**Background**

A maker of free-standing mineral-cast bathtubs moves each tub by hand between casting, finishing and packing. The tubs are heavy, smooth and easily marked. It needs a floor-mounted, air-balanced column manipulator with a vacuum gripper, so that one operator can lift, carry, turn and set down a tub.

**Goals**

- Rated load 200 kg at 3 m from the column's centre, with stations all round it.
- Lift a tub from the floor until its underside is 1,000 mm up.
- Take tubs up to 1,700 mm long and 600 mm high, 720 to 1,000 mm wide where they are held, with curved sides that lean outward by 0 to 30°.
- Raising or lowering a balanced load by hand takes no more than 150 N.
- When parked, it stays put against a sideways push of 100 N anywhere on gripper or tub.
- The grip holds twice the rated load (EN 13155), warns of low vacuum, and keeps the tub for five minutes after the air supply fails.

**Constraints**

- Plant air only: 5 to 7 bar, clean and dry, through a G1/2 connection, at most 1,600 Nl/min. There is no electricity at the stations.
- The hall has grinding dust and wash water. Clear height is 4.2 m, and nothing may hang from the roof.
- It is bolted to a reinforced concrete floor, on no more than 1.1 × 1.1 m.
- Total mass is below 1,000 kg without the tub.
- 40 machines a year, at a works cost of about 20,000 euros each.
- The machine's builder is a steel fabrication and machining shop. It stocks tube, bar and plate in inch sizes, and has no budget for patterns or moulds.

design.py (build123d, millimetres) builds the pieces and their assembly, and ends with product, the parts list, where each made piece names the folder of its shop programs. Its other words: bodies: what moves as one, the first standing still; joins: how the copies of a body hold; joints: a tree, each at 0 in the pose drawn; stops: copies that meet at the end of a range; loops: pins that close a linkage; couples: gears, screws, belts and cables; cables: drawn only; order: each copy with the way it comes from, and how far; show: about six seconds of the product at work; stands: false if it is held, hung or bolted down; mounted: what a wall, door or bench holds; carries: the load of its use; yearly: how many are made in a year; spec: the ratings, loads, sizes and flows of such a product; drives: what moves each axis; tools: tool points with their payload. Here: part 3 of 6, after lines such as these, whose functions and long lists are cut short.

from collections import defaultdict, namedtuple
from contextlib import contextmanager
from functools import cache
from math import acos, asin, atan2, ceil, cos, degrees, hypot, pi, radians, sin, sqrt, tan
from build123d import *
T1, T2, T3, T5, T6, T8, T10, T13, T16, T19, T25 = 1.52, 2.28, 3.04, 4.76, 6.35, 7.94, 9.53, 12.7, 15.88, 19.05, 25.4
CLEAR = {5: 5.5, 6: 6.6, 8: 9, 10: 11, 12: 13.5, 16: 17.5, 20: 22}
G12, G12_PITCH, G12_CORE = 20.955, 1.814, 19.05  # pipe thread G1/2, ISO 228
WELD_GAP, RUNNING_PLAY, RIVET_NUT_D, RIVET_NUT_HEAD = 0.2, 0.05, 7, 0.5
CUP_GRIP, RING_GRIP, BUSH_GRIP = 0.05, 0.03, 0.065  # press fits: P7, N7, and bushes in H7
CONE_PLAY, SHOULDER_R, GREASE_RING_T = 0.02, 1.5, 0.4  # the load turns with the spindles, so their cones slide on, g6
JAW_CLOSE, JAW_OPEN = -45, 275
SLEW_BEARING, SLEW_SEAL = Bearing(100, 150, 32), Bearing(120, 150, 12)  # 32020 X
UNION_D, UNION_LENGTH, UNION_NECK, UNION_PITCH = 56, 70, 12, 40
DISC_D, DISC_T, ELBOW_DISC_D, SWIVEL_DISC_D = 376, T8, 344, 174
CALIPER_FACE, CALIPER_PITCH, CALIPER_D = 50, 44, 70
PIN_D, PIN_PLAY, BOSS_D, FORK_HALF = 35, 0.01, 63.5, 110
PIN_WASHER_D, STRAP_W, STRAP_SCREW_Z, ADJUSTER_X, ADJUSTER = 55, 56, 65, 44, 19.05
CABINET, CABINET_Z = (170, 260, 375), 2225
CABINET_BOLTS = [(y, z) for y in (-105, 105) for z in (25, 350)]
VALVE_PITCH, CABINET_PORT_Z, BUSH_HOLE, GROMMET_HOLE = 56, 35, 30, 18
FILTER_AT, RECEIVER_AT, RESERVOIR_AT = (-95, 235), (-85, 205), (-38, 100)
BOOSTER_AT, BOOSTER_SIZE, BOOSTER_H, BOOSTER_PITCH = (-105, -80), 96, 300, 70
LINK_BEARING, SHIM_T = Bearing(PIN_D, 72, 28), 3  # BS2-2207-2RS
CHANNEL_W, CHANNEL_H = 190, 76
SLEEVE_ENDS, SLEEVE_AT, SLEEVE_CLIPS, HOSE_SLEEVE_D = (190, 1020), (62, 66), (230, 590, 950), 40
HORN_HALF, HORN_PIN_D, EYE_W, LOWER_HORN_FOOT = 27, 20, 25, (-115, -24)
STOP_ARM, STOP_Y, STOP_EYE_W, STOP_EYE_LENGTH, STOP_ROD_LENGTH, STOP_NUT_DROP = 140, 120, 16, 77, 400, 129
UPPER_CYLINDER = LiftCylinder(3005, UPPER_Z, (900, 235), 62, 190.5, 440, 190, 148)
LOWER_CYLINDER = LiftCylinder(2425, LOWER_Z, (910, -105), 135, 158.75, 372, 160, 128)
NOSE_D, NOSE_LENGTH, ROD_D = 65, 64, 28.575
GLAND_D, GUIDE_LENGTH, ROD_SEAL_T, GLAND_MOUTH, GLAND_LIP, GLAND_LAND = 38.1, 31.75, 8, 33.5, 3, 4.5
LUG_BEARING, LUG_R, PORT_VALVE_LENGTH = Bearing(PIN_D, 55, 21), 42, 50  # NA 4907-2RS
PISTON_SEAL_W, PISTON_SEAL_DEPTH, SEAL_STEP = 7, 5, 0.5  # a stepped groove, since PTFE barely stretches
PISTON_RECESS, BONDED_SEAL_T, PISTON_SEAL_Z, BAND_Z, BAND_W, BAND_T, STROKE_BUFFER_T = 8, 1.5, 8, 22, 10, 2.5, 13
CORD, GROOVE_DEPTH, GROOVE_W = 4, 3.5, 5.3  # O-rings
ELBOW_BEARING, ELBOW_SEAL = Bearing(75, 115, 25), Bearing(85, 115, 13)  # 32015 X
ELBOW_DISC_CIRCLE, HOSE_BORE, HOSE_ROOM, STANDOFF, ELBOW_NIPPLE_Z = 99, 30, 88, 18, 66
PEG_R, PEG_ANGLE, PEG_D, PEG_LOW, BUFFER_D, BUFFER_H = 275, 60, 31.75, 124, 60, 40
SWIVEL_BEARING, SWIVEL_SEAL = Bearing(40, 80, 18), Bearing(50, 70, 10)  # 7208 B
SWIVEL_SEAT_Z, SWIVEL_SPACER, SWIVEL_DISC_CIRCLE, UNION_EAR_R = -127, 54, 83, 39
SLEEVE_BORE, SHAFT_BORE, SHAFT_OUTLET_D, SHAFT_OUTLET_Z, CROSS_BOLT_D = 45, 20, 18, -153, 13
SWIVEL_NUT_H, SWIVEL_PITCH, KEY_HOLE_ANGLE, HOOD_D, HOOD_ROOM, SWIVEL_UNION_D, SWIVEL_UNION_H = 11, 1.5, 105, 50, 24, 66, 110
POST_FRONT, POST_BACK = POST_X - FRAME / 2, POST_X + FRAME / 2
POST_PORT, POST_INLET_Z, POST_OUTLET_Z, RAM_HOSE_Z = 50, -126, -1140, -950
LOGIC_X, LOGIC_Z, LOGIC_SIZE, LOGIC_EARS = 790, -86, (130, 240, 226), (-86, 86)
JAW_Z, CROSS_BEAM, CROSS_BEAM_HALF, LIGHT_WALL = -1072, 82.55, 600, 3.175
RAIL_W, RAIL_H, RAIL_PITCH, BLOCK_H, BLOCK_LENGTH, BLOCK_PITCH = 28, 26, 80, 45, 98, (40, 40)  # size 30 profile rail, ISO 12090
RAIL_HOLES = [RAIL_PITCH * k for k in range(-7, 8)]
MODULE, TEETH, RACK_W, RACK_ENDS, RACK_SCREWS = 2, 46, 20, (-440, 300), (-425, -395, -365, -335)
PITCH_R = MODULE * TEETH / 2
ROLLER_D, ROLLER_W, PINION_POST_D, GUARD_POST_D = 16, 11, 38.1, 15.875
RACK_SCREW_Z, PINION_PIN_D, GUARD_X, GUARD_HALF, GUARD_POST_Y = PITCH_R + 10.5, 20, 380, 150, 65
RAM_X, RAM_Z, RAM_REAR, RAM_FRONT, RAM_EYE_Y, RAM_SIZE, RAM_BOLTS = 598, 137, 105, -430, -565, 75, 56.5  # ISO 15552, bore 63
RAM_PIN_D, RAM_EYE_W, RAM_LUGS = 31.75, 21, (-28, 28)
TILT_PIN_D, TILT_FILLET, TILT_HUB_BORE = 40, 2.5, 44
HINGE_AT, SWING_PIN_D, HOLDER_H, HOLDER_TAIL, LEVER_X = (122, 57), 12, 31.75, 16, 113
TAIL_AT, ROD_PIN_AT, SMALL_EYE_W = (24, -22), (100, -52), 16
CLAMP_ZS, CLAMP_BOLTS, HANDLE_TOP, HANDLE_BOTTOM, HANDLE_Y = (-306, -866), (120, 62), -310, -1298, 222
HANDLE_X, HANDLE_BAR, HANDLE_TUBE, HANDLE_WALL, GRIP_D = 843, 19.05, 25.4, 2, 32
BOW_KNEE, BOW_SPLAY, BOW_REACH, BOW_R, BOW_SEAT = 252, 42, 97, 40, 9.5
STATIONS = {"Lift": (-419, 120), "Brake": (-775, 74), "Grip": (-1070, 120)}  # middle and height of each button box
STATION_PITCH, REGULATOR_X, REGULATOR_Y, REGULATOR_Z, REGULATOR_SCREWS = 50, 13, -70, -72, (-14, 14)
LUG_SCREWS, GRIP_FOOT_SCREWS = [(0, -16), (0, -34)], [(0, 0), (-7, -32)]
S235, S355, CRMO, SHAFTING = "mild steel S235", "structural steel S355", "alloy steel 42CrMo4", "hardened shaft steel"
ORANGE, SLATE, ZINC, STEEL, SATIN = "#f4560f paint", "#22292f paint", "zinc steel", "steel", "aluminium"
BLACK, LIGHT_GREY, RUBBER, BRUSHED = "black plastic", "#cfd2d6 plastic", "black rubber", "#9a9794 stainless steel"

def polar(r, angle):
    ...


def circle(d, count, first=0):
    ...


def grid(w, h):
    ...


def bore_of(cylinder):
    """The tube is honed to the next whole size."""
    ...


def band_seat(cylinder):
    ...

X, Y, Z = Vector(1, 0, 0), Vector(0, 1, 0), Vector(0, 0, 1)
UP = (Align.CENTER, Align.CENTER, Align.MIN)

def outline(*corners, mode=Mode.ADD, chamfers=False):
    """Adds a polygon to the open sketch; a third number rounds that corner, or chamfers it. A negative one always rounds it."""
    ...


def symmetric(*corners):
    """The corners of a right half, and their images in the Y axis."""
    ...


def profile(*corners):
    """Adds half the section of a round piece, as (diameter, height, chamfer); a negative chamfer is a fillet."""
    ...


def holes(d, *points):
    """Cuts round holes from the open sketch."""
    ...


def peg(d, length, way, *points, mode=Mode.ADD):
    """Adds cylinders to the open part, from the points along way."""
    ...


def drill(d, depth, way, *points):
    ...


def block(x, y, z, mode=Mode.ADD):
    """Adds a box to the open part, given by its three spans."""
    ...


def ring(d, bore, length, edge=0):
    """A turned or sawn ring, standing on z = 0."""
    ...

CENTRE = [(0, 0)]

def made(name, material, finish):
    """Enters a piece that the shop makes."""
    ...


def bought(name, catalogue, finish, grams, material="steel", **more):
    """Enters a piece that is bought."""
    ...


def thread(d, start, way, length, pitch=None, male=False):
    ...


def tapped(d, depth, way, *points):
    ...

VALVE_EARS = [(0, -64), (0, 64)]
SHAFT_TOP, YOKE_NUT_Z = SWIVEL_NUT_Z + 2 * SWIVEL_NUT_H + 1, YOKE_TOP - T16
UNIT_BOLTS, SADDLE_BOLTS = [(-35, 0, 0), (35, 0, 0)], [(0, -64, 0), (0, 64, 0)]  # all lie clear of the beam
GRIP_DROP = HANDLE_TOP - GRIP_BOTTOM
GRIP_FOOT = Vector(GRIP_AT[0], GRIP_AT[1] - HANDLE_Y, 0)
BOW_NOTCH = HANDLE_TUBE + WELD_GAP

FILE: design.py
@made("Handle stay", S235, ORANGE)
def make_handle_stay():
    start, y = POST_BACK + T10 - HANDLE_X, HANDLE_Y - HANDLE_BAR / 2
    with BuildPart() as part:
        with BuildSketch():
            outline((start, -30), (-10, -45, 15), (-9, -y), (9, -y), (12, 0, 200), (9, y), (-9, y), (-10, 45, 15), (start, 30))
        extrude(amount=T6 / 2, both=True)
    return part.part


@made("Handle sill", S235, ORANGE)
def make_handle_sill():
    start, y = POST_BACK + 3 - HANDLE_X, HANDLE_Y + 14
    with BuildPart() as part:
        with BuildSketch():
            outline((-14, -y, 4), (14, -y, 4), (14, 28 - y), (start + 30, 0, 100), (14, y - 28), (14, y, 4), (-14, y, 4), (start, 0, 100))
            holes(6, *[(x, side * (HANDLE_Y + y)) for x, y in GRIP_FOOT_SCREWS for side in (-1, 1)])
        extrude(amount=T6 / 2, both=True)
    return part.part


@made("Grip foot", S235, ORANGE)
def make_grip_foot():
    ends = GRIP_FOOT, Vector(GRIP_FOOT_SCREWS[1])
    with BuildPart() as part:
        with BuildSketch():
            for end, width in zip(ends, (24, 22)):
                SlotCenterPoint(end / 2, end, width)
            holes(CLEAR[6], GRIP_FOOT, *GRIP_FOOT_SCREWS)
        extrude(amount=T3 / 2, both=True)
    return part.part


@made("Regulator plate", S235, ZINC)
def make_regulator_plate():
    with BuildPart() as part:
        with BuildSketch():
            outline((-12, -6, 4), (-12, -128, 8), (38, -128, 8), (38, -6, 8))
            holes(5, *LUG_SCREWS, *[(REGULATOR_X + x, REGULATOR_Z) for x in REGULATOR_SCREWS])
        extrude(amount=T5 / 2, both=True)
    return part.part


@made("Regulator lug", S235, ORANGE)
def make_regulator_lug():
    with BuildPart() as part:
        with BuildSketch():
            outline((-9, 5), (-9, -44, 4), (9, -44, 4), (9, 5))
            holes(BOW_NOTCH, (0, HANDLE_TUBE / 2))
            holes(CLEAR[5], *LUG_SCREWS)
        extrude(amount=T5 / 2, both=True)
    return part.part


# ================================================================ standard fasteners

CAP_HEAD = {5: (8.5, 4), 6: (10, 5), 8: (13, 6), 10: (16, 8), 12: (18, 10), 16: (24, 14)}  # head, key
BUTTON_HEAD = {5: (9.5, 2.75, 3), 6: (10.5, 3.3, 4), 8: (14, 4.4, 5)}  # head, height, key
HEXAGON = {5: (8, 3.5, 4.7), 6: (10, 4, 5.2), 8: (13, 5.3, 6.8), 12: (18, 7.5, 10.8), 16: (24, 10, 14.8), 20: (30, 12.5, 18)}  # across flats, head, nut
WASHER = {8: (8.4, 16, 1.6), 12: (13, 24, 2.5), 16: (17, 30, 3)}
STANDARDS = {"Cap screw": "ISO4762", "Button screw": "ISO7380", "Hex bolt": "ISO4017", "Set screw": "ISO4026", "Threaded rod": "ROD",
             "Nut": "ISO4032", "Thin nut": "ISO4035", "Locking nut": "ISO7040", "Washer": "ISO7089"}


def hexagon(flats, low, high, mode=Mode.ADD):
    """Adds a hexagonal prism along z to the open part."""
    extrude(Face(Wire.make_polygon([(x, y, low) for x, y in circle(flats / cos(pi / 6), 6)])), high - low, dir=Z, mode=mode)


@cache
def make_cap_screw(d, length):
    head, key = CAP_HEAD[d]
    with BuildPart() as part:
        with BuildSketch(Plane.XZ):
            profile((0, -length), (d, -length), (d, 0), (head, 0), (head, d, d / 10), (0, d))
        revolve(axis=Axis.Z)
        hexagon(key, 0.45 * d, d, Mode.SUBTRACT)
    return part.part


@cache
def make_button_screw(d, length):
    head, height, key = BUTTON_HEAD[d]
    with BuildPart() as part:
        with BuildSketch(Plane.XZ):
            profile((0, -length), (d, -length), (d, 0), (head, 0), (head, 0.25 * height), (1.3 * key, height), (0, height))
        revolve(axis=Axis.Z)
        hexagon(key, 0.35 * height, height, Mode.SUBTRACT)
    return part.part


@cache
def make_hex_bolt(d, length):
    with BuildPart() as part:
        hexagon(HEXAGON[d][0], 0, HEXAGON[d][1])
        peg(d, length, -Z, (0, 0, 0))
    return part.part


@cache
def make_set_screw(d, length):
    with BuildPart() as part:
        peg(d, length, -Z, (0, 0, 0))
        hexagon(d / 2, -d / 2, 0, Mode.SUBTRACT)
    return part.part


@cache
def make_threaded_rod(d, length):
    with BuildPart() as part:
        peg(d, length, -Z, (0, 0, 0))
    return part.part


@cache
def make_nut(d, thin=False):
    with BuildPart() as part:
        hexagon(HEXAGON[d][0], 0, d / 2 if thin else HEXAGON[d][2])
        drill(d, d, Z, (0, 0, 0))
    return part.part


@cache
def make_thin_nut(d):
    return make_nut(d, True)


@cache
def make_locking_nut(d):
    flats, _, height = HEXAGON[d]
    with BuildPart() as part:
        hexagon(flats, 0, height)
        peg(flats - 1.5, 0.3 * d, Z, (0, 0, height))
        drill(d, 2 * d, Z, (0, 0, 0))
    return part.part


@cache
def make_washer(d):
    bore, outside, t = WASHER[d]
    return ring(outside, bore, t)


def shoulder_screw(d, length, screw, thread_length):
    """ISO 7379; the shoulder ends on z = 0."""
    head = round(1.5 * d + 0.5)
    with BuildPart() as part:
        with BuildSketch(Plane.XZ):
            profile((0, -thread_length), (screw, -thread_length), (screw, 0), (d - 0.03, 0), (d - 0.03, length), (head, length), (head, length + 0.7 * d, 1), (0, length + 0.7 * d))
        revolve(axis=Axis.Z)
        hexagon(d / 2, length + 0.3 * d, length + 0.7 * d, Mode.SUBTRACT)
    return part.part


@bought("Fitted bolt", "hexagon fit bolt DIN 609 M12 x 85, 8.8, shank 13", ZINC, 100, threads=[thread(12, (0, 0, -85), Z, 22.5, male=True)])
def make_fitted_bolt():
    with BuildPart() as part:
        hexagon(18, 0, 8)
        peg(CROSS_BOLT_D - 0.01, 62.5, -Z, (0, 0, 0))
        peg(12, 85, -Z, (0, 0, 0))
    return part.part


@bought("Stop rod", "threaded rod DIN 976 M20 x 1.5 x 400, 10.9", ZINC, 880, threads=[thread(20, (0, 0, 0), -Z, STOP_ROD_LENGTH, male=True)])
def make_stop_rod():
    return make_threaded_rod(20, STOP_ROD_LENGTH)


@bought("Grease nipple", "grease nipple DIN 71412 A M6", ZINC, 3, threads=[thread(6, (0, 0, 0), -Z, 5.5, male=True)])
def make_grease_nipple():
    with BuildPart() as part:
        with BuildSketch(Plane.XZ):
            profile((0, -5.5), (6, -5.5), (6, 0), (4.5, 0), (4.5, 6), (6.5, 7.5), (4.5, 10), (0, 10))
        revolve(axis=Axis.Z)
        hexagon(7, 0, 3)
    return part.part


@bought("Tail screw", "shoulder screw ISO 7379 10 x 16, M8", ZINC, 24, threads=[thread(8, (0, 0, 0), -Z, 13, male=True)])
def make_tail_screw():
    return shoulder_screw(10, SMALL_EYE_W, 8, 13)


@bought("Rod eye screw", "shoulder screw ISO 7379 10 x 40, M8", ZINC, 38, threads=[thread(8, (0, 0, 0), -Z, 13, male=True)])
def make_rod_eye_screw():
    return shoulder_screw(10, 40, 8, 13)



def taper_ring(bearing, cup):
    """The cup, or the cone with its rollers; the cup's thick edge is on z = 0."""
    d, outside, width = bearing
    small, large, reach = d + 0.5 * (outside - d), d + 0.8 * (outside - d), 0.76 * width
    with BuildPart() as part:
        with BuildSketch(Plane.XZ):
            if cup:
                profile((small, 0), (outside, 0, 1), (outside, reach), (large, reach))
            else:
                profile((d, 1), (small + (large - small) / reach - 0.08, 1), (large - 0.08, reach), (small - 2, width - 2), (small - 2, width), (d, width, SHOULDER_R))
        revolve(axis=Axis.Z)
    return part.part


def radial_ring(bearing, outer):
    """The outer ring with its rolling parts, or the inner one; a raceway keeps them together."""
    d, outside, width = bearing
    part_d = d + 0.32 * (outside - d) + 0.06 * outer
    race = [(part_d, 0), (part_d, 0.25 * width), (part_d - 4, 0.4 * width), (part_d - 4, 0.6 * width), (part_d, 0.75 * width), (part_d, width)]
    far = outside if outer else d
    with BuildPart() as part:
        with BuildSketch(Plane.XZ):
            profile(*race, (far, width, 1), (far, 0, 1))
        revolve(axis=Axis.Z)
    return part.part


def grease_ring(bearing):
    """A pressed steel ring that is clamped on the cone's back, and whose rim runs on the cup."""
    d, outside, width = bearing
    knee, rim, t = d + 0.56 * (outside - d), outside - 3, GREASE_RING_T
    with BuildPart() as part:
        with BuildSketch(Plane.XZ):
            profile((d + 0.1, 0), (knee, 0), (rim - 2 * t, 0.03 - 0.24 * width), (rim + t, 0.03 - 0.24 * width), (knee + t, t), (d + 0.1, t))
        revolve(axis=Axis.Z)
    return part.part


def lip_seal(seal):
    d, outside, width = seal.bore, seal.outside + 0.3, seal.width  # oversize to ISO 6194
    with BuildPart() as part:
        with BuildSketch(Plane.XZ):
            profile((outside, 0), (outside, width), (d + 4, width), (d - 0.6, 0.4 * width), (d + 4, 0.2 * width), (d + 8, width - 3), (outside - 5, width - 3), (outside - 5, 0))
        revolve(axis=Axis.Z)
    return part.part


def lock_nut(d, face, outside, height):
    """A grub screw presses its threaded insert on the shaft, so it needs no keyway."""
    with BuildPart() as part:
        with BuildSketch(Plane.XY.offset(1)):
            Circle(outside / 2)
            with PolarLocations(outside / 2, 4):
                Rectangle(outside / 14, outside / 12, mode=Mode.SUBTRACT)
        extrude(amount=height - 1)
        peg(face, 1, Z, (0, 0, 0))
        drill(d, height, Z, (0, 0, 0))
    return part.part


@bought("Slew bearing cup", "taper roller bearing 32020 X, 100 x 150 x 32", STEEL, 650)
def make_slew_bearing_cup():
    return taper_ring(SLEW_BEARING, True)


@bought("Slew bearing cone", "taper roller bearing 32020 X, 100 x 150 x 32", STEEL, 1250)
def make_slew_bearing_cone():
    return taper_ring(SLEW_BEARING, False)


@bought("Elbow bearing cup", "taper roller bearing 32015 X, 75 x 115 x 25", STEEL, 310)
def make_elbow_bearing_cup():
    return taper_ring(ELBOW_BEARING, True)


@bought("Elbow bearing cone", "taper roller bearing 32015 X, 75 x 115 x 25", STEEL, 590)
def make_elbow_bearing_cone():
    return taper_ring(ELBOW_BEARING, False)


@bought("Slew grease ring", "Nilos sealing ring 32020 XAV", ZINC, 32)
def make_slew_grease_ring():
    return grease_ring(SLEW_BEARING)


@bought("Elbow grease ring", "Nilos sealing ring 32015 XAV", ZINC, 20)
def make_elbow_grease_ring():
    return grease_ring(ELBOW_BEARING)


@bought("Lug bearing outer ring", "sealed needle roller bearing NA 4907-2RS, 35 x 55 x 21", STEEL, 110)
def make_lug_bearing_outer_ring():
    with BuildPart() as part:
        with Locations((0, 0, 0.5)):
            add(ring(LUG_BEARING.outside, PIN_D + 7.04, LUG_BEARING.width - 1, 0.6))
    return part.part


@bought("Lug bearing inner ring", "sealed needle roller bearing NA 4907-2RS, 35 x 55 x 21", STEEL, 70)
def make_lug_bearing_inner_ring():
    return ring(PIN_D + 7, PIN_D, LUG_BEARING.width, 0.6)


@bought("Link bearing outer ring", "sealed spherical roller bearing BS2-2207-2RS, 35 x 72 x 28", STEEL, 380)
def make_link_bearing_outer_ring():
    return radial_ring(LINK_BEARING, True)


@bought("Link bearing inner ring", "sealed spherical roller bearing BS2-2207-2RS, 35 x 72 x 28", STEEL, 140)
def make_link_bearing_inner_ring():
    return radial_ring(LINK_BEARING, False)


@bought("Swivel bearing outer ring", "angular contact ball bearing 7208 B, 40 x 80 x 18", STEEL, 260)
def make_swivel_bearing_outer_ring():
    return radial_ring(SWIVEL_BEARING, True)


@bought("Swivel bearing inner ring", "angular contact ball bearing 7208 B, 40 x 80 x 18", STEEL, 110)
def make_swivel_bearing_inner_ring():
    return radial_ring(SWIVEL_BEARING, False)


@bought("Slew lip seal", "radial shaft seal 120 x 150 x 12, NBR", RUBBER, 110, "rubber NBR")
def make_slew_lip_seal():
    return lip_seal(SLEW_SEAL)


@bought("Elbow lip seal", "radial shaft seal 85 x 115 x 13, NBR", RUBBER, 85, "rubber NBR")
def make_elbow_lip_seal():
    return lip_seal(ELBOW_SEAL)


@bought("Swivel lip seal", "radial shaft seal 50 x 70 x 10, NBR", RUBBER, 25, "rubber NBR")
def make_swivel_lip_seal():
    return lip_seal(SWIVEL_SEAL)


@bought("Slew lock nut", "self-locking bearing nut KMK 20, M100 x 2", STEEL, 680, threads=[thread(100, (0, 0, 0), Z, 18, 2)])
def make_slew_lock_nut():
    return lock_nut(SLEW_BEARING.bore, 120, 130, 18)


@bought("Elbow lock nut", "self-locking bearing nut KMK 15, M75 x 2", STEEL, 330, threads=[thread(75, (0, 0, 0), Z, 14, 2)])
def make_elbow_lock_nut():
    return lock_nut(ELBOW_BEARING.bore, 88, 98, 14)

@bought("Swivel lock nut", "self-locking bearing nut KMK 8, M40 x 1.5", STEEL, 110, threads=[thread(40, (0, 0, 0), Z, SWIVEL_NUT_H, SWIVEL_PITCH)])
def make_swivel_lock_nut():
    return lock_nut(SWIVEL_BEARING.bore, 50, 58, SWIVEL_NUT_H)


@bought("Pivot bush", "wrapped bronze bush with PTFE lining 40 x 44 x 25, to run dry", "bronze", 55, "phosphor bronze")
def make_pivot_bush():
    return ring(TILT_HUB_BORE + BUSH_GRIP, TILT_PIN_D + 0.04, 25)


@bought("Swing bush", "wrapped bronze bush 12 x 14 x 20", "bronze", 7, "phosphor bronze")
def make_swing_bush():
    return ring(SWING_PIN_D + 2 + BUSH_GRIP, SWING_PIN_D, 20)


@bought("Rod guide", "bronze bush 28.575 x 38.1 x 31.75, bore C8", "bronze", 135, "phosphor bronze")
def make_rod_guide():
    """Its bore closes as it is pressed in, and then runs free on the chromed rod."""
    return ring(GLAND_D + BUSH_GRIP, ROD_D + 0.125, GUIDE_LENGTH)


def u_seal(inside, outside, width, lip, grip):
    """A lip seal whose mouth faces +z; only the edges of its lips touch."""
    heel, edge = 0.22 * width, 0.9 * width
    with BuildPart() as part:
        with BuildSketch(Plane.XZ):
            profile((inside + 0.2, 0), (outside - 0.2, 0), (outside - 0.2, heel), (outside + grip, edge), (outside - 0.2, width), (outside + grip - 2 * lip, width),
                    (outside - 0.2 - 2 * lip, heel), (inside + 0.2 + 2 * lip, heel), (inside - grip + 2 * lip, width), (inside + 0.2, width), (inside - grip, edge),
                    (inside + 0.2, heel))
        revolve(axis=Axis.Z)
    return part.part


@bought("Rod seal", "low-friction pneumatic rod seal and wiper 28.575 x 38.1 x 8, NBR", RUBBER, 3, "rubber NBR")
def make_rod_seal():
    return u_seal(ROD_D, GLAND_D, ROD_SEAL_T, 1.4, 0.7)


def piston_seal(c):
    """With 0.8 N on each mm of its lip and a friction of 0.06, the two cost under 20 N at the handle."""
    return u_seal(bore_of(c) - 2 * PISTON_SEAL_DEPTH, bore_of(c), PISTON_SEAL_W, 1, 0.4)


@bought("Upper piston seal", "spring-energised PTFE piston seal 185 x 175 x 7, light spring", "#5a4636 plastic", 24, "PTFE", flexible=True)
def make_upper_piston_seal():
    return piston_seal(UPPER_CYLINDER)


@bought("Lower piston seal", "spring-energised PTFE piston seal 153 x 143 x 7, light spring", "#5a4636 plastic", 20, "PTFE", flexible=True)
def make_lower_piston_seal():
    return piston_seal(LOWER_CYLINDER)


@bought("Bonded seal", "bonded sealing washer M16, 16.7 x 24 x 1.5", ZINC, 3)
def make_bonded_seal():
    return ring(24, 16.7, BONDED_SEAL_T)


def guide_band(c):
    return ring(bore_of(c) - 0.1, band_seat(c), BAND_W - 0.3)


@bought("Upper guide band", "PTFE guide tape 9.7 x 2.5, cut to length", "#5a4636 plastic", 40, "PTFE")
def make_upper_guide_band():
    return guide_band(UPPER_CYLINDER)


@bought("Lower guide band", "PTFE guide tape 9.7 x 2.5, cut to length", "#5a4636 plastic", 33, "PTFE")
def make_lower_guide_band():
    return guide_band(LOWER_CYLINDER)


@bought("Stroke buffer", "polyurethane buffer ring 80 x 44 x 13", "#e8540f rubber", 55, "TPU")
def make_stroke_buffer():
    return ring(80, 44, STROKE_BUFFER_T)


@cache
def make_o_ring(bore):
    with BuildPart() as part:
        Torus((bore + CORD) / 2, CORD / 2)
    return part.part


def eye(bore, outside, width):
    """Adds a rod end's head to the open part: the pin lies along x, through the origin."""
    peg(outside, 0.72 * width, X, (-0.36 * width, 0, 0))
    peg(bore + 6, width, X, (-width / 2, 0, 0))


@bought("Cylinder rod end", "spherical rod end, series K, bore 20, male M20 x 1.5", ZINC, 340, threads=[thread(20, (0, 0, -30), -Z, 48, male=True)])
def make_cylinder_rod_end():
    with BuildPart() as part:
        eye(HORN_PIN_D, 52, EYE_W)
        peg(20, 60, -Z, (0, 0, -18))
        drill(HORN_PIN_D + 0.02, EYE_W, X, (-EYE_W / 2, 0, 0))
    return part.part


@bought("Rod end seal", "rubber sealing ring 26 x 44 x 3.4 for a rod end of series K, bore 20, NBR", RUBBER, 4, "rubber NBR")
def make_rod_end_seal():  # glued to the eye's face, it wipes the ball's shoulder
    return ring(44, HORN_PIN_D + 6, 0.14 * EYE_W - 0.1)


@bought("Stop rod end", "spherical rod end, series E, bore 20, female M20 x 1.5", ZINC, 350, threads=[thread(20, (0, 0, -STOP_EYE_LENGTH), Z, 40)])
def make_stop_rod_end():
    with BuildPart() as part:
        eye(HORN_PIN_D, 53, STOP_EYE_W)
        block((-5.5, 5.5), (-13, 13), (-34, -18))
        peg(28, STOP_EYE_LENGTH - 32, -Z, (0, 0, -32))
        drill(HORN_PIN_D + 0.02, STOP_EYE_W, X, (-STOP_EYE_W / 2, 0, 0))
        drill(20, 40, Z, (0, 0, -STOP_EYE_LENGTH))
    return part.part


# ================================================================ air units

CALIPER_BOLTS = [(0, side * CALIPER_PITCH / 2) for side in (-1, 1)]
UNION_BOLTS, EAR_BOLTS = circle(UNION_PITCH, 2), circle(2 * UNION_EAR_R, 2)
G12_STUD = [thread(G12, (0, 0, 0), -Z, 12, male=True)]
PAD_T, CALIPER_NAME = 3, "disc brake caliper, spring-applied and released by 5 bar, braking force 3 kN"


@bought("Brake caliper", CALIPER_NAME, SATIN, 1350, "aluminium", threads=tapped(8, 20, -Z, *[(x, y, CALIPER_FACE) for x, y in CALIPER_BOLTS]))
def make_brake_caliper():
    """The disc's rim lies at the origin, and its centre toward -x. The three hold 175, 295 and 245 N at the handle, with or without air."""
    with BuildPart() as part:
        block((-17, 30), (-36, 36), (-22, 20))
        fillet(part.edges().filter_by(Axis.Z), 5)
        peg(CALIPER_D, CALIPER_FACE - 20, Z, (0, 0, 20))
        block((-20, 2), (-37, 37), (-DISC_T / 2 - PAD_T, DISC_T / 2 + PAD_T), Mode.SUBTRACT)
        drill(8, 20, -Z, *[(x, y, CALIPER_FACE) for x, y in CALIPER_BOLTS])
    return part.part


@bought("Brake pad", CALIPER_NAME, "#5a4636 plastic", 18, "bakelite")
def make_brake_pad():
    with BuildPart() as part:
        block((-16, -2), (-30, 30), (DISC_T / 2, DISC_T / 2 + PAD_T))
    return part.part


def stud_unit(flats, height, d, length, bore):
    """A G1/2 stud under z = 0, a hexagon, and a round body."""
    with BuildPart() as part:
        peg(G12, 12, -Z, (0, 0, 0))
        hexagon(flats, 0, height)
        peg(d, length, Z, (0, 0, height))
        drill(bore, 12 + height + length, Z, (0, 0, -12))
    return part.part


@bought("Push-in fitting", "push-in fitting G1/2 with sealing ring, tube 12", "nickel", 38, "brass", threads=G12_STUD)
def make_push_in_fitting():
    return stud_unit(24, 14, 19, 6, 12)


@bought("Hose-burst valve", "hose-burst check valve G1/2 for cylinder ports, tube 12, shuts at 1 bar difference", "nickel", 160, "brass", threads=G12_STUD)
def make_hose_burst_valve():  # it shuts the air in at the port itself when its hose fails
    return stud_unit(27, 14, 26, PORT_VALVE_LENGTH - 14, 12)


@bought("Air fuse", "air fuse G1/2 with silencer, shuts at 400 Nl/min and resets itself", "nickel", 90, "brass", threads=G12_STUD)
def make_air_fuse():  # if the load slips off, it shuts the vented side, whose air then stops the rising arm
    return stud_unit(27, 14, 24, 20, 4)


@bought("Air inlet", "bulkhead coupling plug G1/2 with a push-in end for tube 12", "nickel", 60, "brass", threads=G12_STUD)
def make_air_inlet():
    return stud_unit(24, 10, 16, 28, 12)


@bought("Column union rotor", "rotary air union G1/2, one passage", STEEL, 130, threads=G12_STUD)
def make_column_union_rotor():
    return stud_unit(27, UNION_NECK - 1, 20, 45, 12)


@bought("Column union body", "rotary air union G1/2, one passage", "brass", 700, "brass", threads=tapped(5, 10, -Z, *[(x, y, UNION_LENGTH) for x, y in UNION_BOLTS]))
def make_column_union_body():
    with BuildPart() as part:
        with BuildSketch(Plane.XZ):
            profile((20.06, 0), (UNION_D, 0, 2), (UNION_D, UNION_LENGTH, 2), (12, UNION_LENGTH), (12, 44.05), (20.06, 44.05))
        revolve(axis=Axis.Z)
        drill(5, 10, -Z, *[(x, y, UNION_LENGTH) for x, y in UNION_BOLTS])
    return part.part


SWIVEL_UNION_NAME, UNION_PORT_DEPTH = "rotary air union, six passages, with a hood M40 x 1.5 and push-in ports", 12
UNION_PORTS = [(8, 0, 0), *[(4, x, y) for x, y in circle(22, 5)]]  # gripper air; brake, load, up, down and trim pilots


@bought("Swivel union rotor", SWIVEL_UNION_NAME, STEEL, 620, threads=[thread(SWIVEL_BEARING.bore, (0, 0, 0), -Z, SWIVEL_NUT_H, SWIVEL_PITCH)])
def make_swivel_union_rotor():  # its six ports open under the hood, from where their tubes go down the shaft
    top, journal = HOOD_ROOM + UNION_PORT_DEPTH + 2, SWIVEL_UNION_H - SHAFT_TOP - UNION_PORT_DEPTH - 4
    with BuildPart() as part:
        with BuildSketch(Plane.XZ):
            profile((SWIVEL_BEARING.bore, -SWIVEL_NUT_H), (HOOD_D, -SWIVEL_NUT_H, 1), (HOOD_D, top, 1), (30, top), (30, journal, 1), (0, journal),
                    (0, HOOD_ROOM), (34, HOOD_ROOM), (34, 0), (SWIVEL_BEARING.bore, 0))
        revolve(axis=Axis.Z)
        for d, x, y in UNION_PORTS:
            drill(d, UNION_PORT_DEPTH, Z, (x, y, HOOD_ROOM))
    return part.part


@bought("Swivel union body", SWIVEL_UNION_NAME, SATIN, 720, "aluminium")
def make_swivel_union_body():
    with BuildPart() as part:
        with BuildSketch():
            SlotCenterToCenter(2 * UNION_EAR_R, 12)
            holes(CLEAR[5], *EAR_BOLTS)
        extrude(amount=4)
        peg(SWIVEL_UNION_D, SWIVEL_UNION_H, Z, (0, 0, 0))
        drill(HOOD_D + 2, SHAFT_TOP + HOOD_ROOM + UNION_PORT_DEPTH + 3, Z, (0, 0, 0))
        drill(30.06, SWIVEL_UNION_H - UNION_PORT_DEPTH - 3.95, Z, (0, 0, 0))
        for d, x, y in UNION_PORTS:
            drill(d, UNION_PORT_DEPTH, -Z, (x, y, SWIVEL_UNION_H))
    return part.part


CABINET_WALL, DOOR_T = 1.5, 14
ROOF_PORTS, FLOOR_PORTS = [(-35, -3), (-35, -31), (-35, -59)], [(-85, -100), (-125, 0)]
SIDE_PITCH = 60
BOOSTER_BOLTS = [(BOOSTER_AT[0] + x, BOOSTER_AT[1] + y) for x, y in grid(BOOSTER_PITCH, BOOSTER_PITCH)]


@bought("Air cabinet", "steel enclosure 260 x 375 x 170 with door", LIGHT_GREY, 4300)
def make_air_cabinet():
    """Its back lies on z = 0, and y is up from its floor."""
    depth, width, height = CABINET
    with BuildPart() as part:
        block((-width / 2, width / 2), (0, height), (0, depth - DOOR_T))
        fillet(part.edges().filter_by(Axis.Z), 5)
        offset(amount=-CABINET_WALL, openings=part.faces().sort_by(Axis.Z)[-1])
        drill(CLEAR[6], CABINET_WALL, Z, *[(x, y, 0) for x, y in CABINET_BOLTS])
        drill(BUSH_HOLE, CABINET_WALL, Z, (0, CABINET_PORT_Z, 0))
        for side, (x, z) in ((-1, FILTER_AT), (1, RECEIVER_AT)):
            drill(CLEAR[6], CABINET_WALL, -X * side, *[(side * width / 2, z + k * SIDE_PITCH / 2, -x) for k in (-1, 1)])
        drill(CLEAR[6], CABINET_WALL, -Y, *[(k * 15 - RESERVOIR_AT[1], height, -RESERVOIR_AT[0]) for k in (-1, 1)])
        drill(CLEAR[6], CABINET_WALL, -Y, *[(-y, height, -x) for x, y in BOOSTER_BOLTS])
        drill(12, CABINET_WALL, -Y, (-RESERVOIR_AT[1], height, -RESERVOIR_AT[0]))
        drill(GROMMET_HOLE, CABINET_WALL, -Y, *[(-y, height, -x) for x, y in ROOF_PORTS])
        drill(GROMMET_HOLE, CABINET_WALL, Y, *[(-y, 0, -x) for x, y in FLOOR_PORTS])
    return part.part


@bought("Air cabinet door", "steel enclosure 260 x 375 x 170 with door", LIGHT_GREY, 1400)
def make_air_cabinet_door():
    depth, width, height = CABINET
    with BuildPart() as part:
        block((-width / 2, width / 2), (0, height), (depth - DOOR_T, depth))
        fillet(part.edges().filter_by(Axis.Z), 5)
        offset(amount=-CABINET_WALL, openings=part.faces().sort_by(Axis.Z)[0])
        peg(24, 6, Z, (95, height / 2, depth))
    return part.part


def valve(size, height, knob):
    """A valve on a foot with two screw holes."""
    with BuildPart() as part:
        block((-12, 12), (-VALVE_PITCH / 2 - 7, VALVE_PITCH / 2 + 7), (0, 4))
        block((-size / 2, size / 2), (-21, 21), (0, height))
        peg(*knob, Z, (0, 0, height))
        drill(CLEAR[5], 4, Z, *[(0, side * VALVE_PITCH / 2, 0) for side in (-1, 1)])
    return part.part


@bought("Balance regulator", "precision pressure regulator G1/4, 0 to 9 bar, with bias pilot", SATIN, 310, "aluminium")
def make_balance_regulator():  # one for the empty tool, one for the load
    return valve(50, 60, (34, 45))


@bought("Tool regulator", "pressure regulator G1/4, set to 6 bar", SATIN, 240, "aluminium")
def make_tool_regulator():  # for the gripper and the brakes
    return valve(50, 50, (34, 40))


@bought("Lift valve", "air-piloted up and down valve G1/8: adds 0.7 bar to its inlet's pressure, or takes it off", SATIN, 380, "aluminium")
def make_lift_valve():
    return valve(50, 56, (30, 20))


@bought("Booster", "air booster regulator G3/8, ratio 2, 1000 Nl/min, set to 9 bar", SATIN, 3900, "aluminium",
        threads=tapped(6, 10, Z, *[(x, y, 0) for x, y in grid(BOOSTER_PITCH, BOOSTER_PITCH)]))
def make_booster():  # it gives the full lifting force on a supply of 5 bar
    half, middle = (-BOOSTER_SIZE / 2, BOOSTER_SIZE / 2), BOOSTER_H / 2
    with BuildPart() as part:
        for span in ((0, 16), (middle - 35, middle + 35), (BOOSTER_H - 16, BOOSTER_H)):
            block(half, half, span)
        fillet(part.edges().filter_by(Axis.Z), 8)
        peg(BOOSTER_SIZE - 12, BOOSTER_H, Z, (0, 0, 0))
        peg(40, 30, -X, (half[0], 0, middle))
        drill(6, 10, Z, *[(x, y, 0) for x, y in grid(BOOSTER_PITCH, BOOSTER_PITCH)])
    return part.part


@bought("Air manifold", "air distribution block G1/2, with terminals for the pilot multi-tube", SATIN, 750, "aluminium")
def make_air_manifold():
    return valve(200, 40, (16, 3))


@bought("Brake valve", "air-piloted 3/2 valve G1/8", SATIN, 140, "aluminium")
def make_brake_valve():
    return valve(40, 36, (16, 10))


@bought("Pressure selector", "air-piloted 3/2 selector valve G1/4", SATIN, 220, "aluminium")
def make_pressure_selector():
    return valve(70, 40, (20, 15))


@bought("Relay valve", "high-flow pilot relay G1/2 with non-return valve", SATIN, 640, "aluminium")
def make_relay_valve():
    return valve(76, 66, (40, 25))


SIDE_BOLTS = [(0, k * SIDE_PITCH / 2, 0) for k in (-1, 1)]
RECEIVER_TOP = (0, 184, 88)
FILTER_NAME = "filter regulator G1/2, 5 micron, with lockable shut-off valve and key"


@bought("Filter regulator", FILTER_NAME, "#dcdee0 plastic", 900, "aluminium", threads=tapped(6, 10, Z, *SIDE_BOLTS))
def make_filter_regulator():
    """It hangs on z = 0, with y up."""
    with BuildPart() as part:
        block((-68, 46), (-40, 40), (0, 66))
        fillet(part.edges().filter_by(Axis.Y), 6)
        block((-17, -14), (-41, 41), (12, 67), Mode.SUBTRACT)
        peg(50, 112, -Y, (16, -40, 36))
        peg(12, 14, -Y, (16, -152, 36))
        peg(24, 56, -Y, (-42, -40, 36))
        peg(40, 12, Z, (16, 0, 66))
        drill(6, 10, Z, *SIDE_BOLTS)
    return part.part


@bought("Regulator knob", FILTER_NAME, BLACK, 70, "acetal (POM)")
def make_regulator_knob():
    with BuildPart() as part:
        peg(48, 78, Y, (16, 40, 36))
        chamfer(part.edges().sort_by(Axis.Y)[-1], 5)
    return part.part


@bought("Shut-off knob", FILTER_NAME, "#1668c4 plastic", 30, "acetal (POM)")
def make_shut_off_knob():
    with BuildPart() as part:
        peg(38, 22, Y, (-42, 40, 36))
        block((-62, -22), (62, 92), (29, 43))
    return part.part


@bought("Shut-off key", FILTER_NAME, "nickel", 35)
def make_shut_off_key():  # its chain is drawn as a rod
    with BuildPart() as part:
        with BuildSketch(Plane.XY.offset(34.5)):
            with Locations(Location((33, -311), -60)):
                Rectangle(34, 8)
                with Locations((12, -5)):
                    Rectangle(8, 10)
            with Locations((16, -280)):
                Circle(21)
                Circle(16, mode=Mode.SUBTRACT)
        extrude(amount=3)
        peg(5, 96, -Y, (16, -166, 36))
    return part.part


@bought("Air receiver", "certified air receiver 5 l, 11 bar", ORANGE, 3900, threads=tapped(6, 10, Z, *SIDE_BOLTS) + tapped(G12, 16, -Y, RECEIVER_TOP))
def make_air_receiver():
    with BuildPart() as part:
        with Locations(Plane((0, 0, 88), z_dir=Y)):
            Cylinder(75, 340)
        fillet(part.edges().filter_by(GeomType.CIRCLE), 45)
        block((-20, 20), (-45, 45), (0, 18))
        peg(30, 368, -Y, RECEIVER_TOP)
        drill(G12, 16, -Y, RECEIVER_TOP)
        drill(6, 10, Z, *SIDE_BOLTS)
    return part.part


@bought("Safety valve", "safety relief valve G1/2, set to 10 bar", "brass", 110, "brass", threads=G12_STUD)
def make_safety_valve():
    return stud_unit(24, 12, 20, 26, 8)


@bought("Pilot reservoir", "pilot air reservoir 1 l with silencer", "stainless steel", 1100, "stainless steel 304",
        threads=tapped(6, 10, Z, (-15, 0, 0), (15, 0, 0)))
def make_pilot_reservoir():
    """It lies along x, on a foot at z = 0."""
    with BuildPart() as part:
        peg(86, 250, X, (-25, 0, 52))
        peg(112, 12, X, (215, 0, 52))
        peg(12, 8, X, *[(227, y, 52 + z) for y, z in circle(92, 4, 45)])
        block((-25, 25), (-16, 16), (0, 14))
        drill(6, 10, Z, (-15, 0, 0), (15, 0, 0))
    return part.part


@bought("Reservoir silencer", "pilot air reservoir 1 l with silencer", BLACK, 25, "acetal (POM)")
def make_reservoir_silencer():
    with BuildPart() as part:
        peg(28, 62, Z, (70, 0, 95))
        chamfer(part.edges().sort_by(Axis.Z)[-1], 4)
    return part.part


@bought("Reservoir vent tube", "pilot air reservoir 1 l with silencer", BLACK, 5, "PA6")
def make_reservoir_vent_tube():
    with BuildPart() as part:
        peg(8, 125, Vector(0, 0.38, -0.92), (231, -24, 108))
    return part.part


BLOCKING_NAME = "pilot-operated blocking valve G1/2 in a flanged can"


@bought("Blocking valve vent tube", BLOCKING_NAME, BLACK, 5, "PA6")
def make_blocking_valve_vent_tube():
    with BuildPart() as part:
        peg(8, 130, Vector(0.46, -0.89, 0), (8, 72, 124))
    return part.part


@bought("Blocking valve", BLOCKING_NAME, "stainless steel", 1300, "stainless steel 304")
def make_blocking_valve():
    """It traps the cylinders' air when the supply and the receiver have run down; its foot covers the pivot pin's end."""
    with BuildPart() as part:
        with BuildSketch():
            Circle(54)
            SlotCenterToCenter(hypot(*VALVE_EARS[0]) * 2, 26, rotation=degrees(atan2(VALVE_EARS[0][1], VALVE_EARS[0][0])))
            holes(CLEAR[6], *VALVE_EARS)
        extrude(amount=8)
        peg(96, 112, Z, (0, 0, 0))
        peg(110, 8, Z, (0, 0, 112))
        drill(PIN_WASHER_D + 5, 20, Z, (0, 0, 0))
    return part.part


@bought("Elbow buffer", "cellular polyurethane buffer sleeve 31 x 60 x 40", "#e8540f rubber", 50, "TPU")
def make_elbow_buffer():
    return ring(BUFFER_D, PEG_D - 0.8, BUFFER_H)


@bought("Cover standoff", "hexagon standoff M5 x 18, male and female", ZINC, 8, threads=[thread(5, (0, 0, 0), -Z, 6, male=True), thread(5, (0, 0, STANDOFF), -Z, 10)])
def make_cover_standoff():
    with BuildPart() as part:
        hexagon(8, 0, STANDOFF)
        peg(5, 6, -Z, (0, 0, 0))
        drill(5, 10, -Z, (0, 0, STANDOFF))
    return part.part


def plug(d, depth, head, height):
    with BuildPart() as part:
        with BuildSketch(Plane.XZ):
            profile((0, -depth), (d, -depth, 0.5), (d, 0), (head, 0), (head, height, height / 2), (0, height))
        revolve(axis=Axis.Z)
    return part.part


@bought("Spindle plug", "rubber blanking plug for a bore of 88", RUBBER, 90, "rubber EPDM")
def make_spindle_plug():
    return plug(HOSE_ROOM + 2, 12, HOSE_ROOM + 10, 2)


@bought("Box plug", "silicone blanking plug for a hole of 12", "white rubber", 1, "silicone")
def make_box_plug():
    return plug(12.5, 7, 15, 3)


def grommet(hole, depth):
    with BuildPart() as part:
        add(plug(hole + 0.8, depth, hole + 8, 2))
        drill(hole - 5, depth + 2, -Z, (0, 0, 2))
    return part.part


@bought("Hose bush", "push-in rubber bush for a hole of 30", RUBBER, 6, "rubber EPDM")
def make_hose_bush():
    return grommet(BUSH_HOLE, 17)


@bought("Tube grommet", "push-in rubber bush for a hole of 18", RUBBER, 2, "rubber EPDM")
def make_tube_grommet():
    return grommet(GROMMET_HOLE, 4)


@bought("Post grommet", "push-in rubber bush for a hole of 50", RUBBER, 7, "rubber EPDM")
def make_post_grommet():
    return grommet(POST_PORT, 5)


@bought("Box key holder", "key holder with ring and cabinet key", BLACK, 40, "PA6", threads=tapped(5, 12, Z, (0, 0, 0)))
def make_box_key_holder():
    with BuildPart() as part:
        block((-12, 12), (-14, 14), (0, 14))
        with BuildSketch(Plane.XY.offset(2)):
            with Locations((-7, -27)):
                SlotOverall(46, 26, rotation=40)
                SlotOverall(38, 18, rotation=40, mode=Mode.SUBTRACT)
            with Locations(Location((8, -46), -48)):
                Rectangle(38, 9)
                with Locations((19, 0)):
                    Rectangle(5, 17)
        extrude(amount=6)
        drill(5, 12, Z, (0, 0, 0))
    return part.part


@bought("Vacuum ejector", "multi-stage ejector with filter and check valve, 6 bar, 85 % vacuum", SATIN, 420, "aluminium", threads=tapped(5, 9, Z, *UNIT_BOLTS))
def make_vacuum_ejector():  # one for each jaw
    with BuildPart() as part:
        block((-45, 45), (-18, 18), (0, 60))
        peg(26, 35, Z, (-20, 0, 60))
        drill(5, 9, Z, *UNIT_BOLTS)
    return part.part


@bought("Release valve", "air-piloted 3/2 vacuum valve G1/4, normally open, with blow-off", SATIN, 260, "aluminium", threads=tapped(5, 9, Z, *UNIT_BOLTS))
def make_release_valve():  # piloted, it shuts off a jaw's tank and blows into its cups; without air it leaves them on the tank
    with BuildPart() as part:
        block((-45, 45), (-18, 18), (0, 54))
        peg(24, 14, Z, (-22, 0, 54))
        drill(5, 9, Z, *UNIT_BOLTS)
    return part.part


PANEL_STUD = [thread(20, (0, 0, 0), -Z, 10, male=True)]


def panel_unit(d, height):
    with BuildPart() as part:
        with BuildSketch(Plane.XZ):
            profile((4, -10), (20, -10), (20, 0), (d, 0), (d, height, 2), (d - 8, height), (d - 8, height - 2), (0, height - 2), (0, 0), (4, 0))
        revolve(axis=Axis.Z)
    return part.part


@bought("Vacuum gauge", "panel vacuum gauge 50 with red and green zones, stud M20 x 1.5", "chrome", 95, "brass", threads=PANEL_STUD)
def make_vacuum_gauge():  # one for each jaw, to EN 13155
    return panel_unit(50, 26)


@bought("Warning whistle", "pneumatic warning whistle 90 dB, stud M20 x 1.5", BLACK, 30, "acetal (POM)", threads=PANEL_STUD)
def make_warning_whistle():
    return panel_unit(28, 26)


@bought("Vacuum sensor", "manifold with the ejectors' valve and two pneumatic vacuum switches, set to 60 %, with warning output", SATIN, 380, "aluminium", threads=tapped(5, 9, Z, *SADDLE_BOLTS))
def make_vacuum_sensor():
    with BuildPart() as part:
        block((-45, 45), (-35, 35), (0, 40))
        block((-10, 10), (-72, 72), (0, 12))
        peg(26, 35, Z, (0, -17, 40), (0, 17, 40))
        drill(5, 9, Z, *SADDLE_BOLTS)
    return part.part


@bought("Vacuum tank", "vacuum reservoir 1.5 l, two chambers", SATIN, 750, "aluminium", threads=tapped(5, 9, Z, *SADDLE_BOLTS))
def make_vacuum_tank():
    with BuildPart() as part:
        peg(90, 260, Y, (0, -130, 70))
        fillet(part.edges().filter_by(GeomType.CIRCLE), 20)
        peg(20, 40, Z, *SADDLE_BOLTS)
        drill(5, 9, Z, *SADDLE_BOLTS)
    return part.part


LOGIC_NAME, LOGIC_LID, LOGIC_PITCH = "polycarbonate enclosure 240 x 226 x 130 with lid and brass inserts", 40, 170
LOGIC_BOLTS = [(side, (side * LOGIC_SIZE[1] / 2, z, 14)) for side in (-1, 1) for z in LOGIC_EARS]
LOGIC_PORT_X, LOGIC_PORTS = 25, (-60, 30, 70)  # holes for the hoses
LOGIC_BANK_Z = 55
LOGIC_POSTS = [(side * LOGIC_PITCH / 2, LOGIC_BANK_Z, 14) for side in (-1, 1)]


@bought("Logic box", LOGIC_NAME, LIGHT_GREY, 620, "PC",
        threads=[thread(6, point, -X * side, 14) for side, point in LOGIC_BOLTS] + tapped(5, 11, -Z, *LOGIC_POSTS))
def make_logic_box():
    depth, width, height = LOGIC_SIZE
    with BuildPart() as part:
        Box(width, height, depth - LOGIC_LID, align=UP)
        fillet(part.edges().filter_by(Axis.Z), 8)
        offset(amount=-3, openings=part.faces().sort_by(Axis.Z)[-1])
        for side, point in LOGIC_BOLTS:
            peg(16, 17, -X * side, point)
            drill(6, 14, -X * side, point)
        for side in (-1, 1):
            peg(7, 2.5, X * side, *[(side * width / 2, y, 9) for y in (-32, 0, 32)])
        peg(14, 13, -Z, *LOGIC_POSTS)
        drill(5, 11, -Z, *LOGIC_POSTS)
        drill(21, 3, Y, *[(y, -height / 2, LOGIC_PORT_X) for y in LOGIC_PORTS])
        drill(POST_PORT, 3, Z, (0, POST_INLET_Z - LOGIC_Z, 0))
    return part.part


@bought("Logic box lid", LOGIC_NAME, LIGHT_GREY, 380, "PC")
def make_logic_box_lid():
    depth, width, height = LOGIC_SIZE
    with BuildPart() as part:
        block((-width / 2, width / 2), (-height / 2, height / 2), (depth - LOGIC_LID, depth))
        fillet(part.edges().filter_by(Axis.Z), 8)
        chamfer(part.edges().group_by(Axis.Z)[0], 1.2)
        fillet(part.edges().group_by(Axis.Z)[-1], 4)
        block((20 - width / 2, width / 2 - 20), (20 - height / 2, height / 2 - 20), (0, depth - 3), Mode.SUBTRACT)
        drill(34, 16, -Z, *[(x, y, depth) for x, y in grid(width - 4, height - 4)])
    return part.part


@bought("Logic valves", "pneumatic logic bank: two-hand release, grip memory, lift interlock", "#2d5fa8 plastic", 700, "acetal (POM)")
def make_logic_valves():
    with BuildPart() as part:
        block((-LOGIC_PITCH / 2 - 10, LOGIC_PITCH / 2 + 10), (LOGIC_BANK_Z - 18, LOGIC_BANK_Z + 18), (14, 18))
        for k in range(-2, 3):
            block((28 * k - 13, 28 * k + 13), (LOGIC_BANK_Z - 38, LOGIC_BANK_Z + 38), (18, 70))
        drill(CLEAR[5], 4, Z, *LOGIC_POSTS)
    return part.part


STATION_BACK, STATION_DEPTH, STATION_W, GLAND_H, GLAND_AXIS = 22, 60, 68, 30, 21
STATION_HOLES = [(0, side * STATION_PITCH / 2, 0) for side in (-1, 1)]
TALL_NAME, SHORT_NAME = "pneumatic control station, two push buttons", "pneumatic control station, one selector"


def station_base(height):
    """With a conduit gland at each end."""
    with BuildPart() as part:
        Box(STATION_W, height, STATION_BACK, align=UP)
        fillet(part.edges().filter_by(Axis.Z), 5)
        for side in (-1, 1):
            peg(28, GLAND_H, Y * side, (0, side * height / 2, GLAND_AXIS))
        drill(5, 13, Z, *STATION_HOLES)
    return part.part


def station_lid(height):
    with BuildPart() as part:
        block((-STATION_W / 2, STATION_W / 2), (-height / 2, height / 2), (STATION_BACK, STATION_DEPTH))
        fillet(part.edges().filter_by(Axis.Z), 5)
        fillet(part.edges().group_by(Axis.Z)[-1], 3)
    return part.part


@bought("Button box base", TALL_NAME, BLACK, 190, "PA6", threads=tapped(5, 13, Z, *STATION_HOLES))
def make_button_box_base():
    return station_base(STATIONS["Lift"][1])


@bought("Button box lid", TALL_NAME, "#dcdee0 plastic", 90, "PC")
def make_button_box_lid():
    return station_lid(STATIONS["Lift"][1])


@bought("Push button", TALL_NAME, "chrome", 25, "zinc")
def make_push_button():
    with BuildPart() as part:
        with BuildSketch(Plane.XZ):
            profile((0, 0), (30, 0), (30, 9, 2), (23, 9), (23, 12, 1), (0, 12))
        revolve(axis=Axis.Z)
    return part.part


@bought("Selector box base", SHORT_NAME, BLACK, 130, "PA6", threads=tapped(5, 13, Z, *STATION_HOLES))
def make_selector_box_base():
    return station_base(STATIONS["Brake"][1])


@bought("Selector box lid", SHORT_NAME, "#dcdee0 plastic", 60, "PC")
def make_selector_box_lid():
    return station_lid(STATIONS["Brake"][1])


@bought("Brake selector", SHORT_NAME, BLACK, 20, "PA6")
def make_brake_selector():
    with BuildPart() as part:
        peg(30, 8, Z, (0, 0, 0))
        block((-4, 4), (-14, 14), (8, 17))
    return part.part


@bought("Trim regulator", "miniature pressure regulator G1/8", BLACK, 110, "PA6")
def make_trim_regulator():
    with BuildPart() as part:
        block((-20, 20), (-16, 16), (0, 20))
        peg(17, 20, Z, (0, 0, 20))
        peg(12, 22, -X, (-20, 0, 10))
        drill(CLEAR[5], 20, Z, *[(x, 0, 0) for x in REGULATOR_SCREWS])
    return part.part


@bought("Grip sleeve", "foam grip tube 25 x 32", "black foam", 70, "foam")
def make_grip_sleeve():
    return ring(GRIP_D, 0.97 * HANDLE_TUBE, GRIP_DROP - BOW_R)


@bought("Tube insert", "weld-in threaded insert for tube 25.4 x 2, M6", STEEL, 36, threads=tapped(6, 15, Z, (0, 0, 0)))
def make_tube_insert():
    return ring(HANDLE_TUBE - 2 * HANDLE_WALL - 0.4, 6, 15)


CLIP_FOOT, CLIP_AXIS, CONDUIT_D = 4, 18, 18  # corrugated conduit, drawn smooth


@bought("Conduit gland", "conduit fitting M20 x 1.5, size 17", BLACK, 14, "PA6", threads=[thread(20, (0, 0, 0), -Z, 10, 1.5, True)])
def make_conduit_gland():
    with BuildPart() as part:
        peg(20, 10, -Z, (0, 0, 0))
        hexagon(27, 0, 8)
        peg(26, GLAND_H - 8, Z, (0, 0, 8))
        drill(15, 10, -Z, (0, 0, 0))
        drill(CONDUIT_D + 0.5, GLAND_H, Z, (0, 0, 0))
    return part.part


@bought("Gland nut", "lock nut M20 x 1.5 for glands", BLACK, 2, "PA6", threads=[thread(20, (0, 0, 0), Z, 6, 1.5)])
def make_gland_nut():
    with BuildPart() as part:
        hexagon(26, 0, 6)
        drill(20, 6, Z, (0, 0, 0))
    return part.part


@bought("Conduit clip", "conduit clip for size 17 corrugated hose", BLACK, 10, "PA6")
def make_conduit_clip():
    with BuildPart() as part:
        block((-12, 12), (-14, 14), (0, 32))
        fillet(part.edges().filter_by(Axis.X).group_by(Axis.Z)[-1], 8)
        drill(CONDUIT_D + 1, 24, X, (-12, 0, CLIP_AXIS))
        drill(10.5, 28, Z, (0, 0, CLIP_FOOT))
        drill(CLEAR[5], CLIP_FOOT, Z, (0, 0, 0))
        drill(9, RIVET_NUT_HEAD, Z, (0, 0, 0))
    return part.part


@bought("Sleeve clip", "clip for a hose sleeve of 40", BLACK, 22, "PA6")
def make_sleeve_clip():
    axis, half = SLEEVE_AT[1] - CHANNEL_H / 2, HOSE_SLEEVE_D / 2 + 4
    with BuildPart() as part:
        peg(2 * half, 24, X, (-12, 0, axis))
        block((-12, 12), (-14, 14), (0, axis))
        drill(HOSE_SLEEVE_D + 1, 24, X, (-12, 0, axis))
        drill(12, axis + half, Z, (0, 0, CLIP_FOOT))
        drill(CLEAR[6], CLIP_FOOT, Z, (0, 0, 0))
    return part.part


@bought("Cup distributor", "push-in distributor, one to three tubes 10 and one to two tubes 4", BLACK, 35, "PA6")
def make_cup_distributor():
    with BuildPart() as part:
        block((-16, 16), (-20, 20), (0, 32))
        fillet(part.edges().filter_by(Axis.X).group_by(Axis.Z)[-1], 6)
        drill(10.5, 28, Z, (0, 0, CLIP_FOOT))
        drill(CLEAR[5], CLIP_FOOT, Z, (0, 0, 0))
        drill(9, RIVET_NUT_HEAD, Z, (0, 0, 0))
    return part.part


@bought("Rivet nut", "blind rivet nut M5, small head, for walls of 3 to 5", ZINC, 1.9, threads=tapped(5, 8, -Z, (0, 0, -6)))
def make_rivet_nut():  # the fold behind the wall is left out
    with BuildPart() as part:
        with BuildSketch(Plane.XZ):
            profile((5, -14), (RIVET_NUT_D, -14, 0.5), (RIVET_NUT_D, 0), (8.4, 0), (8.4, RIVET_NUT_HEAD), (5.4, RIVET_NUT_HEAD), (5.4, -6), (5, -6))
        revolve(axis=Axis.Z)
    return part.part


# ================================================================ guides, drives and cups of the gripper

RAIL_NAME, RAM_NAME = "profile rail guide size 30 with standard blocks", "pneumatic cylinder ISO 15552, bore 63, stroke 320, with rod lock and rod eye"
SWING_NAME, CUP_NAME = "round pneumatic cylinder, single-acting with spring return, bore 32, stroke 25, with eyes", "suction cup, size 250, with ribbed lip, aluminium plate and stem M16"
RAIL_SEAT = 14  # under the screws' heads
RAM_LENGTH, LOCK_LENGTH, RAM_PISTON, RAM_CAP = RAM_REAR - RAM_FRONT, 90, 30, 40
RAM_REAR_BOLTS, RAM_FRONT_BOLTS = ([(x, y, z) for x, y in grid(RAM_BOLTS, RAM_BOLTS)] for z in (0, RAM_LENGTH - LOCK_LENGTH))


def rail_section(play):
    half = RAIL_W / 2 + play
    outline(*symmetric((half, 0), (half, 9), (half - 3, 12), (half - 3, 16), (half, 19), (half, RAIL_H + play)))


@bought("Guide rail", RAIL_NAME, "#55524d steel", 5400)
def make_guide_rail():
    with BuildPart() as part:
        with BuildSketch(Plane.YZ):
            rail_section(0)
        extrude(amount=CROSS_BEAM_HALF, both=True)
        drill(CLEAR[8], RAIL_H, Z, *[(x, 0, 0) for x in RAIL_HOLES])
        drill(14, RAIL_H, Z, *[(x, 0, RAIL_SEAT) for x in RAIL_HOLES])
    return part.part


@bought("Guide block", RAIL_NAME, "#4b4f4a steel", 880, threads=tapped(8, 12, -Z, *[(x, y, BLOCK_H) for x, y in grid(*BLOCK_PITCH)]))
def make_guide_block():
    with BuildPart() as part:
        with BuildSketch(Plane.YZ):
            outline(*symmetric((30, 6), (30, BLOCK_H)))
            with BuildSketch(mode=Mode.SUBTRACT):
                rail_section(0.04)
        extrude(amount=BLOCK_LENGTH / 2, both=True)
        drill(8, 12, -Z, *[(x, y, BLOCK_H) for x, y in grid(*BLOCK_PITCH)])
    return part.part


PRESSURE_ANGLE, BACKLASH = 20, 0.2


@bought("Rack", "steel rack, module 2, 20 x 20 x 740", "blackened steel", 1900)
def make_rack():
    pitch, lean, (start, end) = pi * MODULE, tan(radians(PRESSURE_ANGLE)), RACK_ENDS
    tip, root, gap = PITCH_R - MODULE, PITCH_R + 1.25 * MODULE, pitch / 4 + BACKLASH / 2
    teeth = [(k * pitch + side * (gap + (PITCH_R - y) * lean), y) for k in range(int(start / pitch) + 1, int(end / pitch))
             for side, y in ((-1, tip), (-1, root), (1, root), (1, tip))]
    with BuildPart() as part:
        with BuildSketch():
            outline((start, tip), *teeth, (end, tip), (end, tip + RACK_W), (start, tip + RACK_W))
            holes(CLEAR[6], *[(y, RACK_SCREW_Z) for y in RACK_SCREWS])
        extrude(amount=RACK_W / 2, both=True)
    return part.part


@bought("Rack roller", "stud track roller KRE 16, with eccentric collar to set the mesh", STEEL, 20, threads=[thread(6, (0, 0, -8), -Z, 8, male=True)])
def make_rack_roller():  # its ring runs on needles, but is drawn in one with the stud
    with BuildPart() as part:
        with BuildSketch(Plane.XZ):
            profile((0, -16), (6, -16), (6, -7), (8.98, -7), (8.98, 0), (12.5, 0), (12.5, 0.6), (ROLLER_D, 0.6), (ROLLER_D, 0.6 + ROLLER_W), (0, 0.6 + ROLLER_W))
        revolve(axis=Axis.Z)
        hexagon(4, ROLLER_W - 3, ROLLER_W + 1, Mode.SUBTRACT)
    return part.part


@bought("Pinion", "spur gear, module 2, 46 teeth, 20 wide, with bronze bush", "blackened steel", 980)
def make_pinion():
    base = PITCH_R * cos(radians(PRESSURE_ANGLE))

    def half_tooth(r):
        involute = [tan(a) - a for a in (radians(PRESSURE_ANGLE), acos(base / r))]
        return 90 / TEETH + degrees(involute[0] - involute[1])

    radii = (PITCH_R - 1.25 * MODULE, PITCH_R, PITCH_R + MODULE)
    with BuildPart() as part:
        with BuildSketch():
            with BuildLine():
                flanks = [[polar(r, 90 + 360 * k / TEETH + side * half_tooth(r)) for r in radii[::-side]] for k in range(TEETH) for side in (-1, 1)]
                for flank, following in zip(flanks, flanks[1:] + flanks[:1]):
                    ThreePointArc(*flank)
                    Line(flank[-1], following[0])
            make_face()
            holes(PINION_PIN_D, *CENTRE)
        extrude(amount=RACK_W / 2, both=True)
    return part.part

@bought("Jaw cylinder", RAM_NAME, "#8d8a82 aluminium", 3600, "aluminium", threads=tapped(8, 16, Z, *RAM_REAR_BOLTS) + tapped(8, 16, -Z, *RAM_FRONT_BOLTS))
def make_jaw_cylinder():
    length = RAM_LENGTH - LOCK_LENGTH
    with BuildPart() as part:
        with BuildSketch():
            RectangleRounded(RAM_SIZE, RAM_SIZE, 9)
        extrude(amount=length)
        with BuildSketch(Plane.XY.offset(RAM_CAP)):
            with PolarLocations(RAM_SIZE / 2, 4):
                Rectangle(7, 26)
        extrude(amount=length - 2 * RAM_CAP, mode=Mode.SUBTRACT)
        drill(63, JAW_OPEN - JAW_CLOSE + RAM_PISTON, Z, (0, 0, RAM_CAP))
        drill(20.1, length, Z, (0, 0, RAM_CAP))
        drill(8, 16, Z, *RAM_REAR_BOLTS)
        drill(8, 16, -Z, *RAM_FRONT_BOLTS)
    return part.part


@bought("Rod lock", RAM_NAME, "#c3c3cd aluminium", 1500, "aluminium")
def make_rod_lock():
    with BuildPart() as part:
        block((-RAM_SIZE / 2, RAM_SIZE / 2 + 6), (-RAM_SIZE / 2, 80), (RAM_LENGTH - LOCK_LENGTH, RAM_LENGTH))
        block((-50, 50), (RAM_SIZE / 2 - 1, RAM_SIZE / 2), (RAM_LENGTH - 1, RAM_LENGTH), Mode.SUBTRACT)  # seam of the lock's cylinder
        drill(20.1, RAM_LENGTH, Z, (0, 0, 0))
        drill(42, 6, -Z, (0, 0, RAM_LENGTH))
        drill(8.5, LOCK_LENGTH, Z, *RAM_FRONT_BOLTS)
        drill(13.5, 14, -Z, *[(x, y, RAM_LENGTH) for x, y, _ in RAM_FRONT_BOLTS])
        drill(40, 3, X, (-RAM_SIZE / 2, 55, RAM_LENGTH - LOCK_LENGTH / 2))
    return part.part


@bought("Jaw cylinder rod", RAM_NAME, "chrome", 1900)
def make_jaw_cylinder_rod():
    """The eye is at the origin."""
    piston_at = RAM_CAP - JAW_CLOSE - (RAM_REAR - RAM_EYE_Y)
    with BuildPart() as part:
        eye(16, 42, RAM_EYE_W)
        peg(20, -piston_at - 19, Z, (0, 0, piston_at))
        peg(62.9, RAM_PISTON, Z, (0, 0, piston_at))
        hexagon(24, -72, -52)
        drill(16, RAM_EYE_W, X, (-RAM_EYE_W / 2, 0, 0))
    return part.part


SWING_STROKE, SWING_PISTON_AT, SWING_BODY = 25, 60, 134
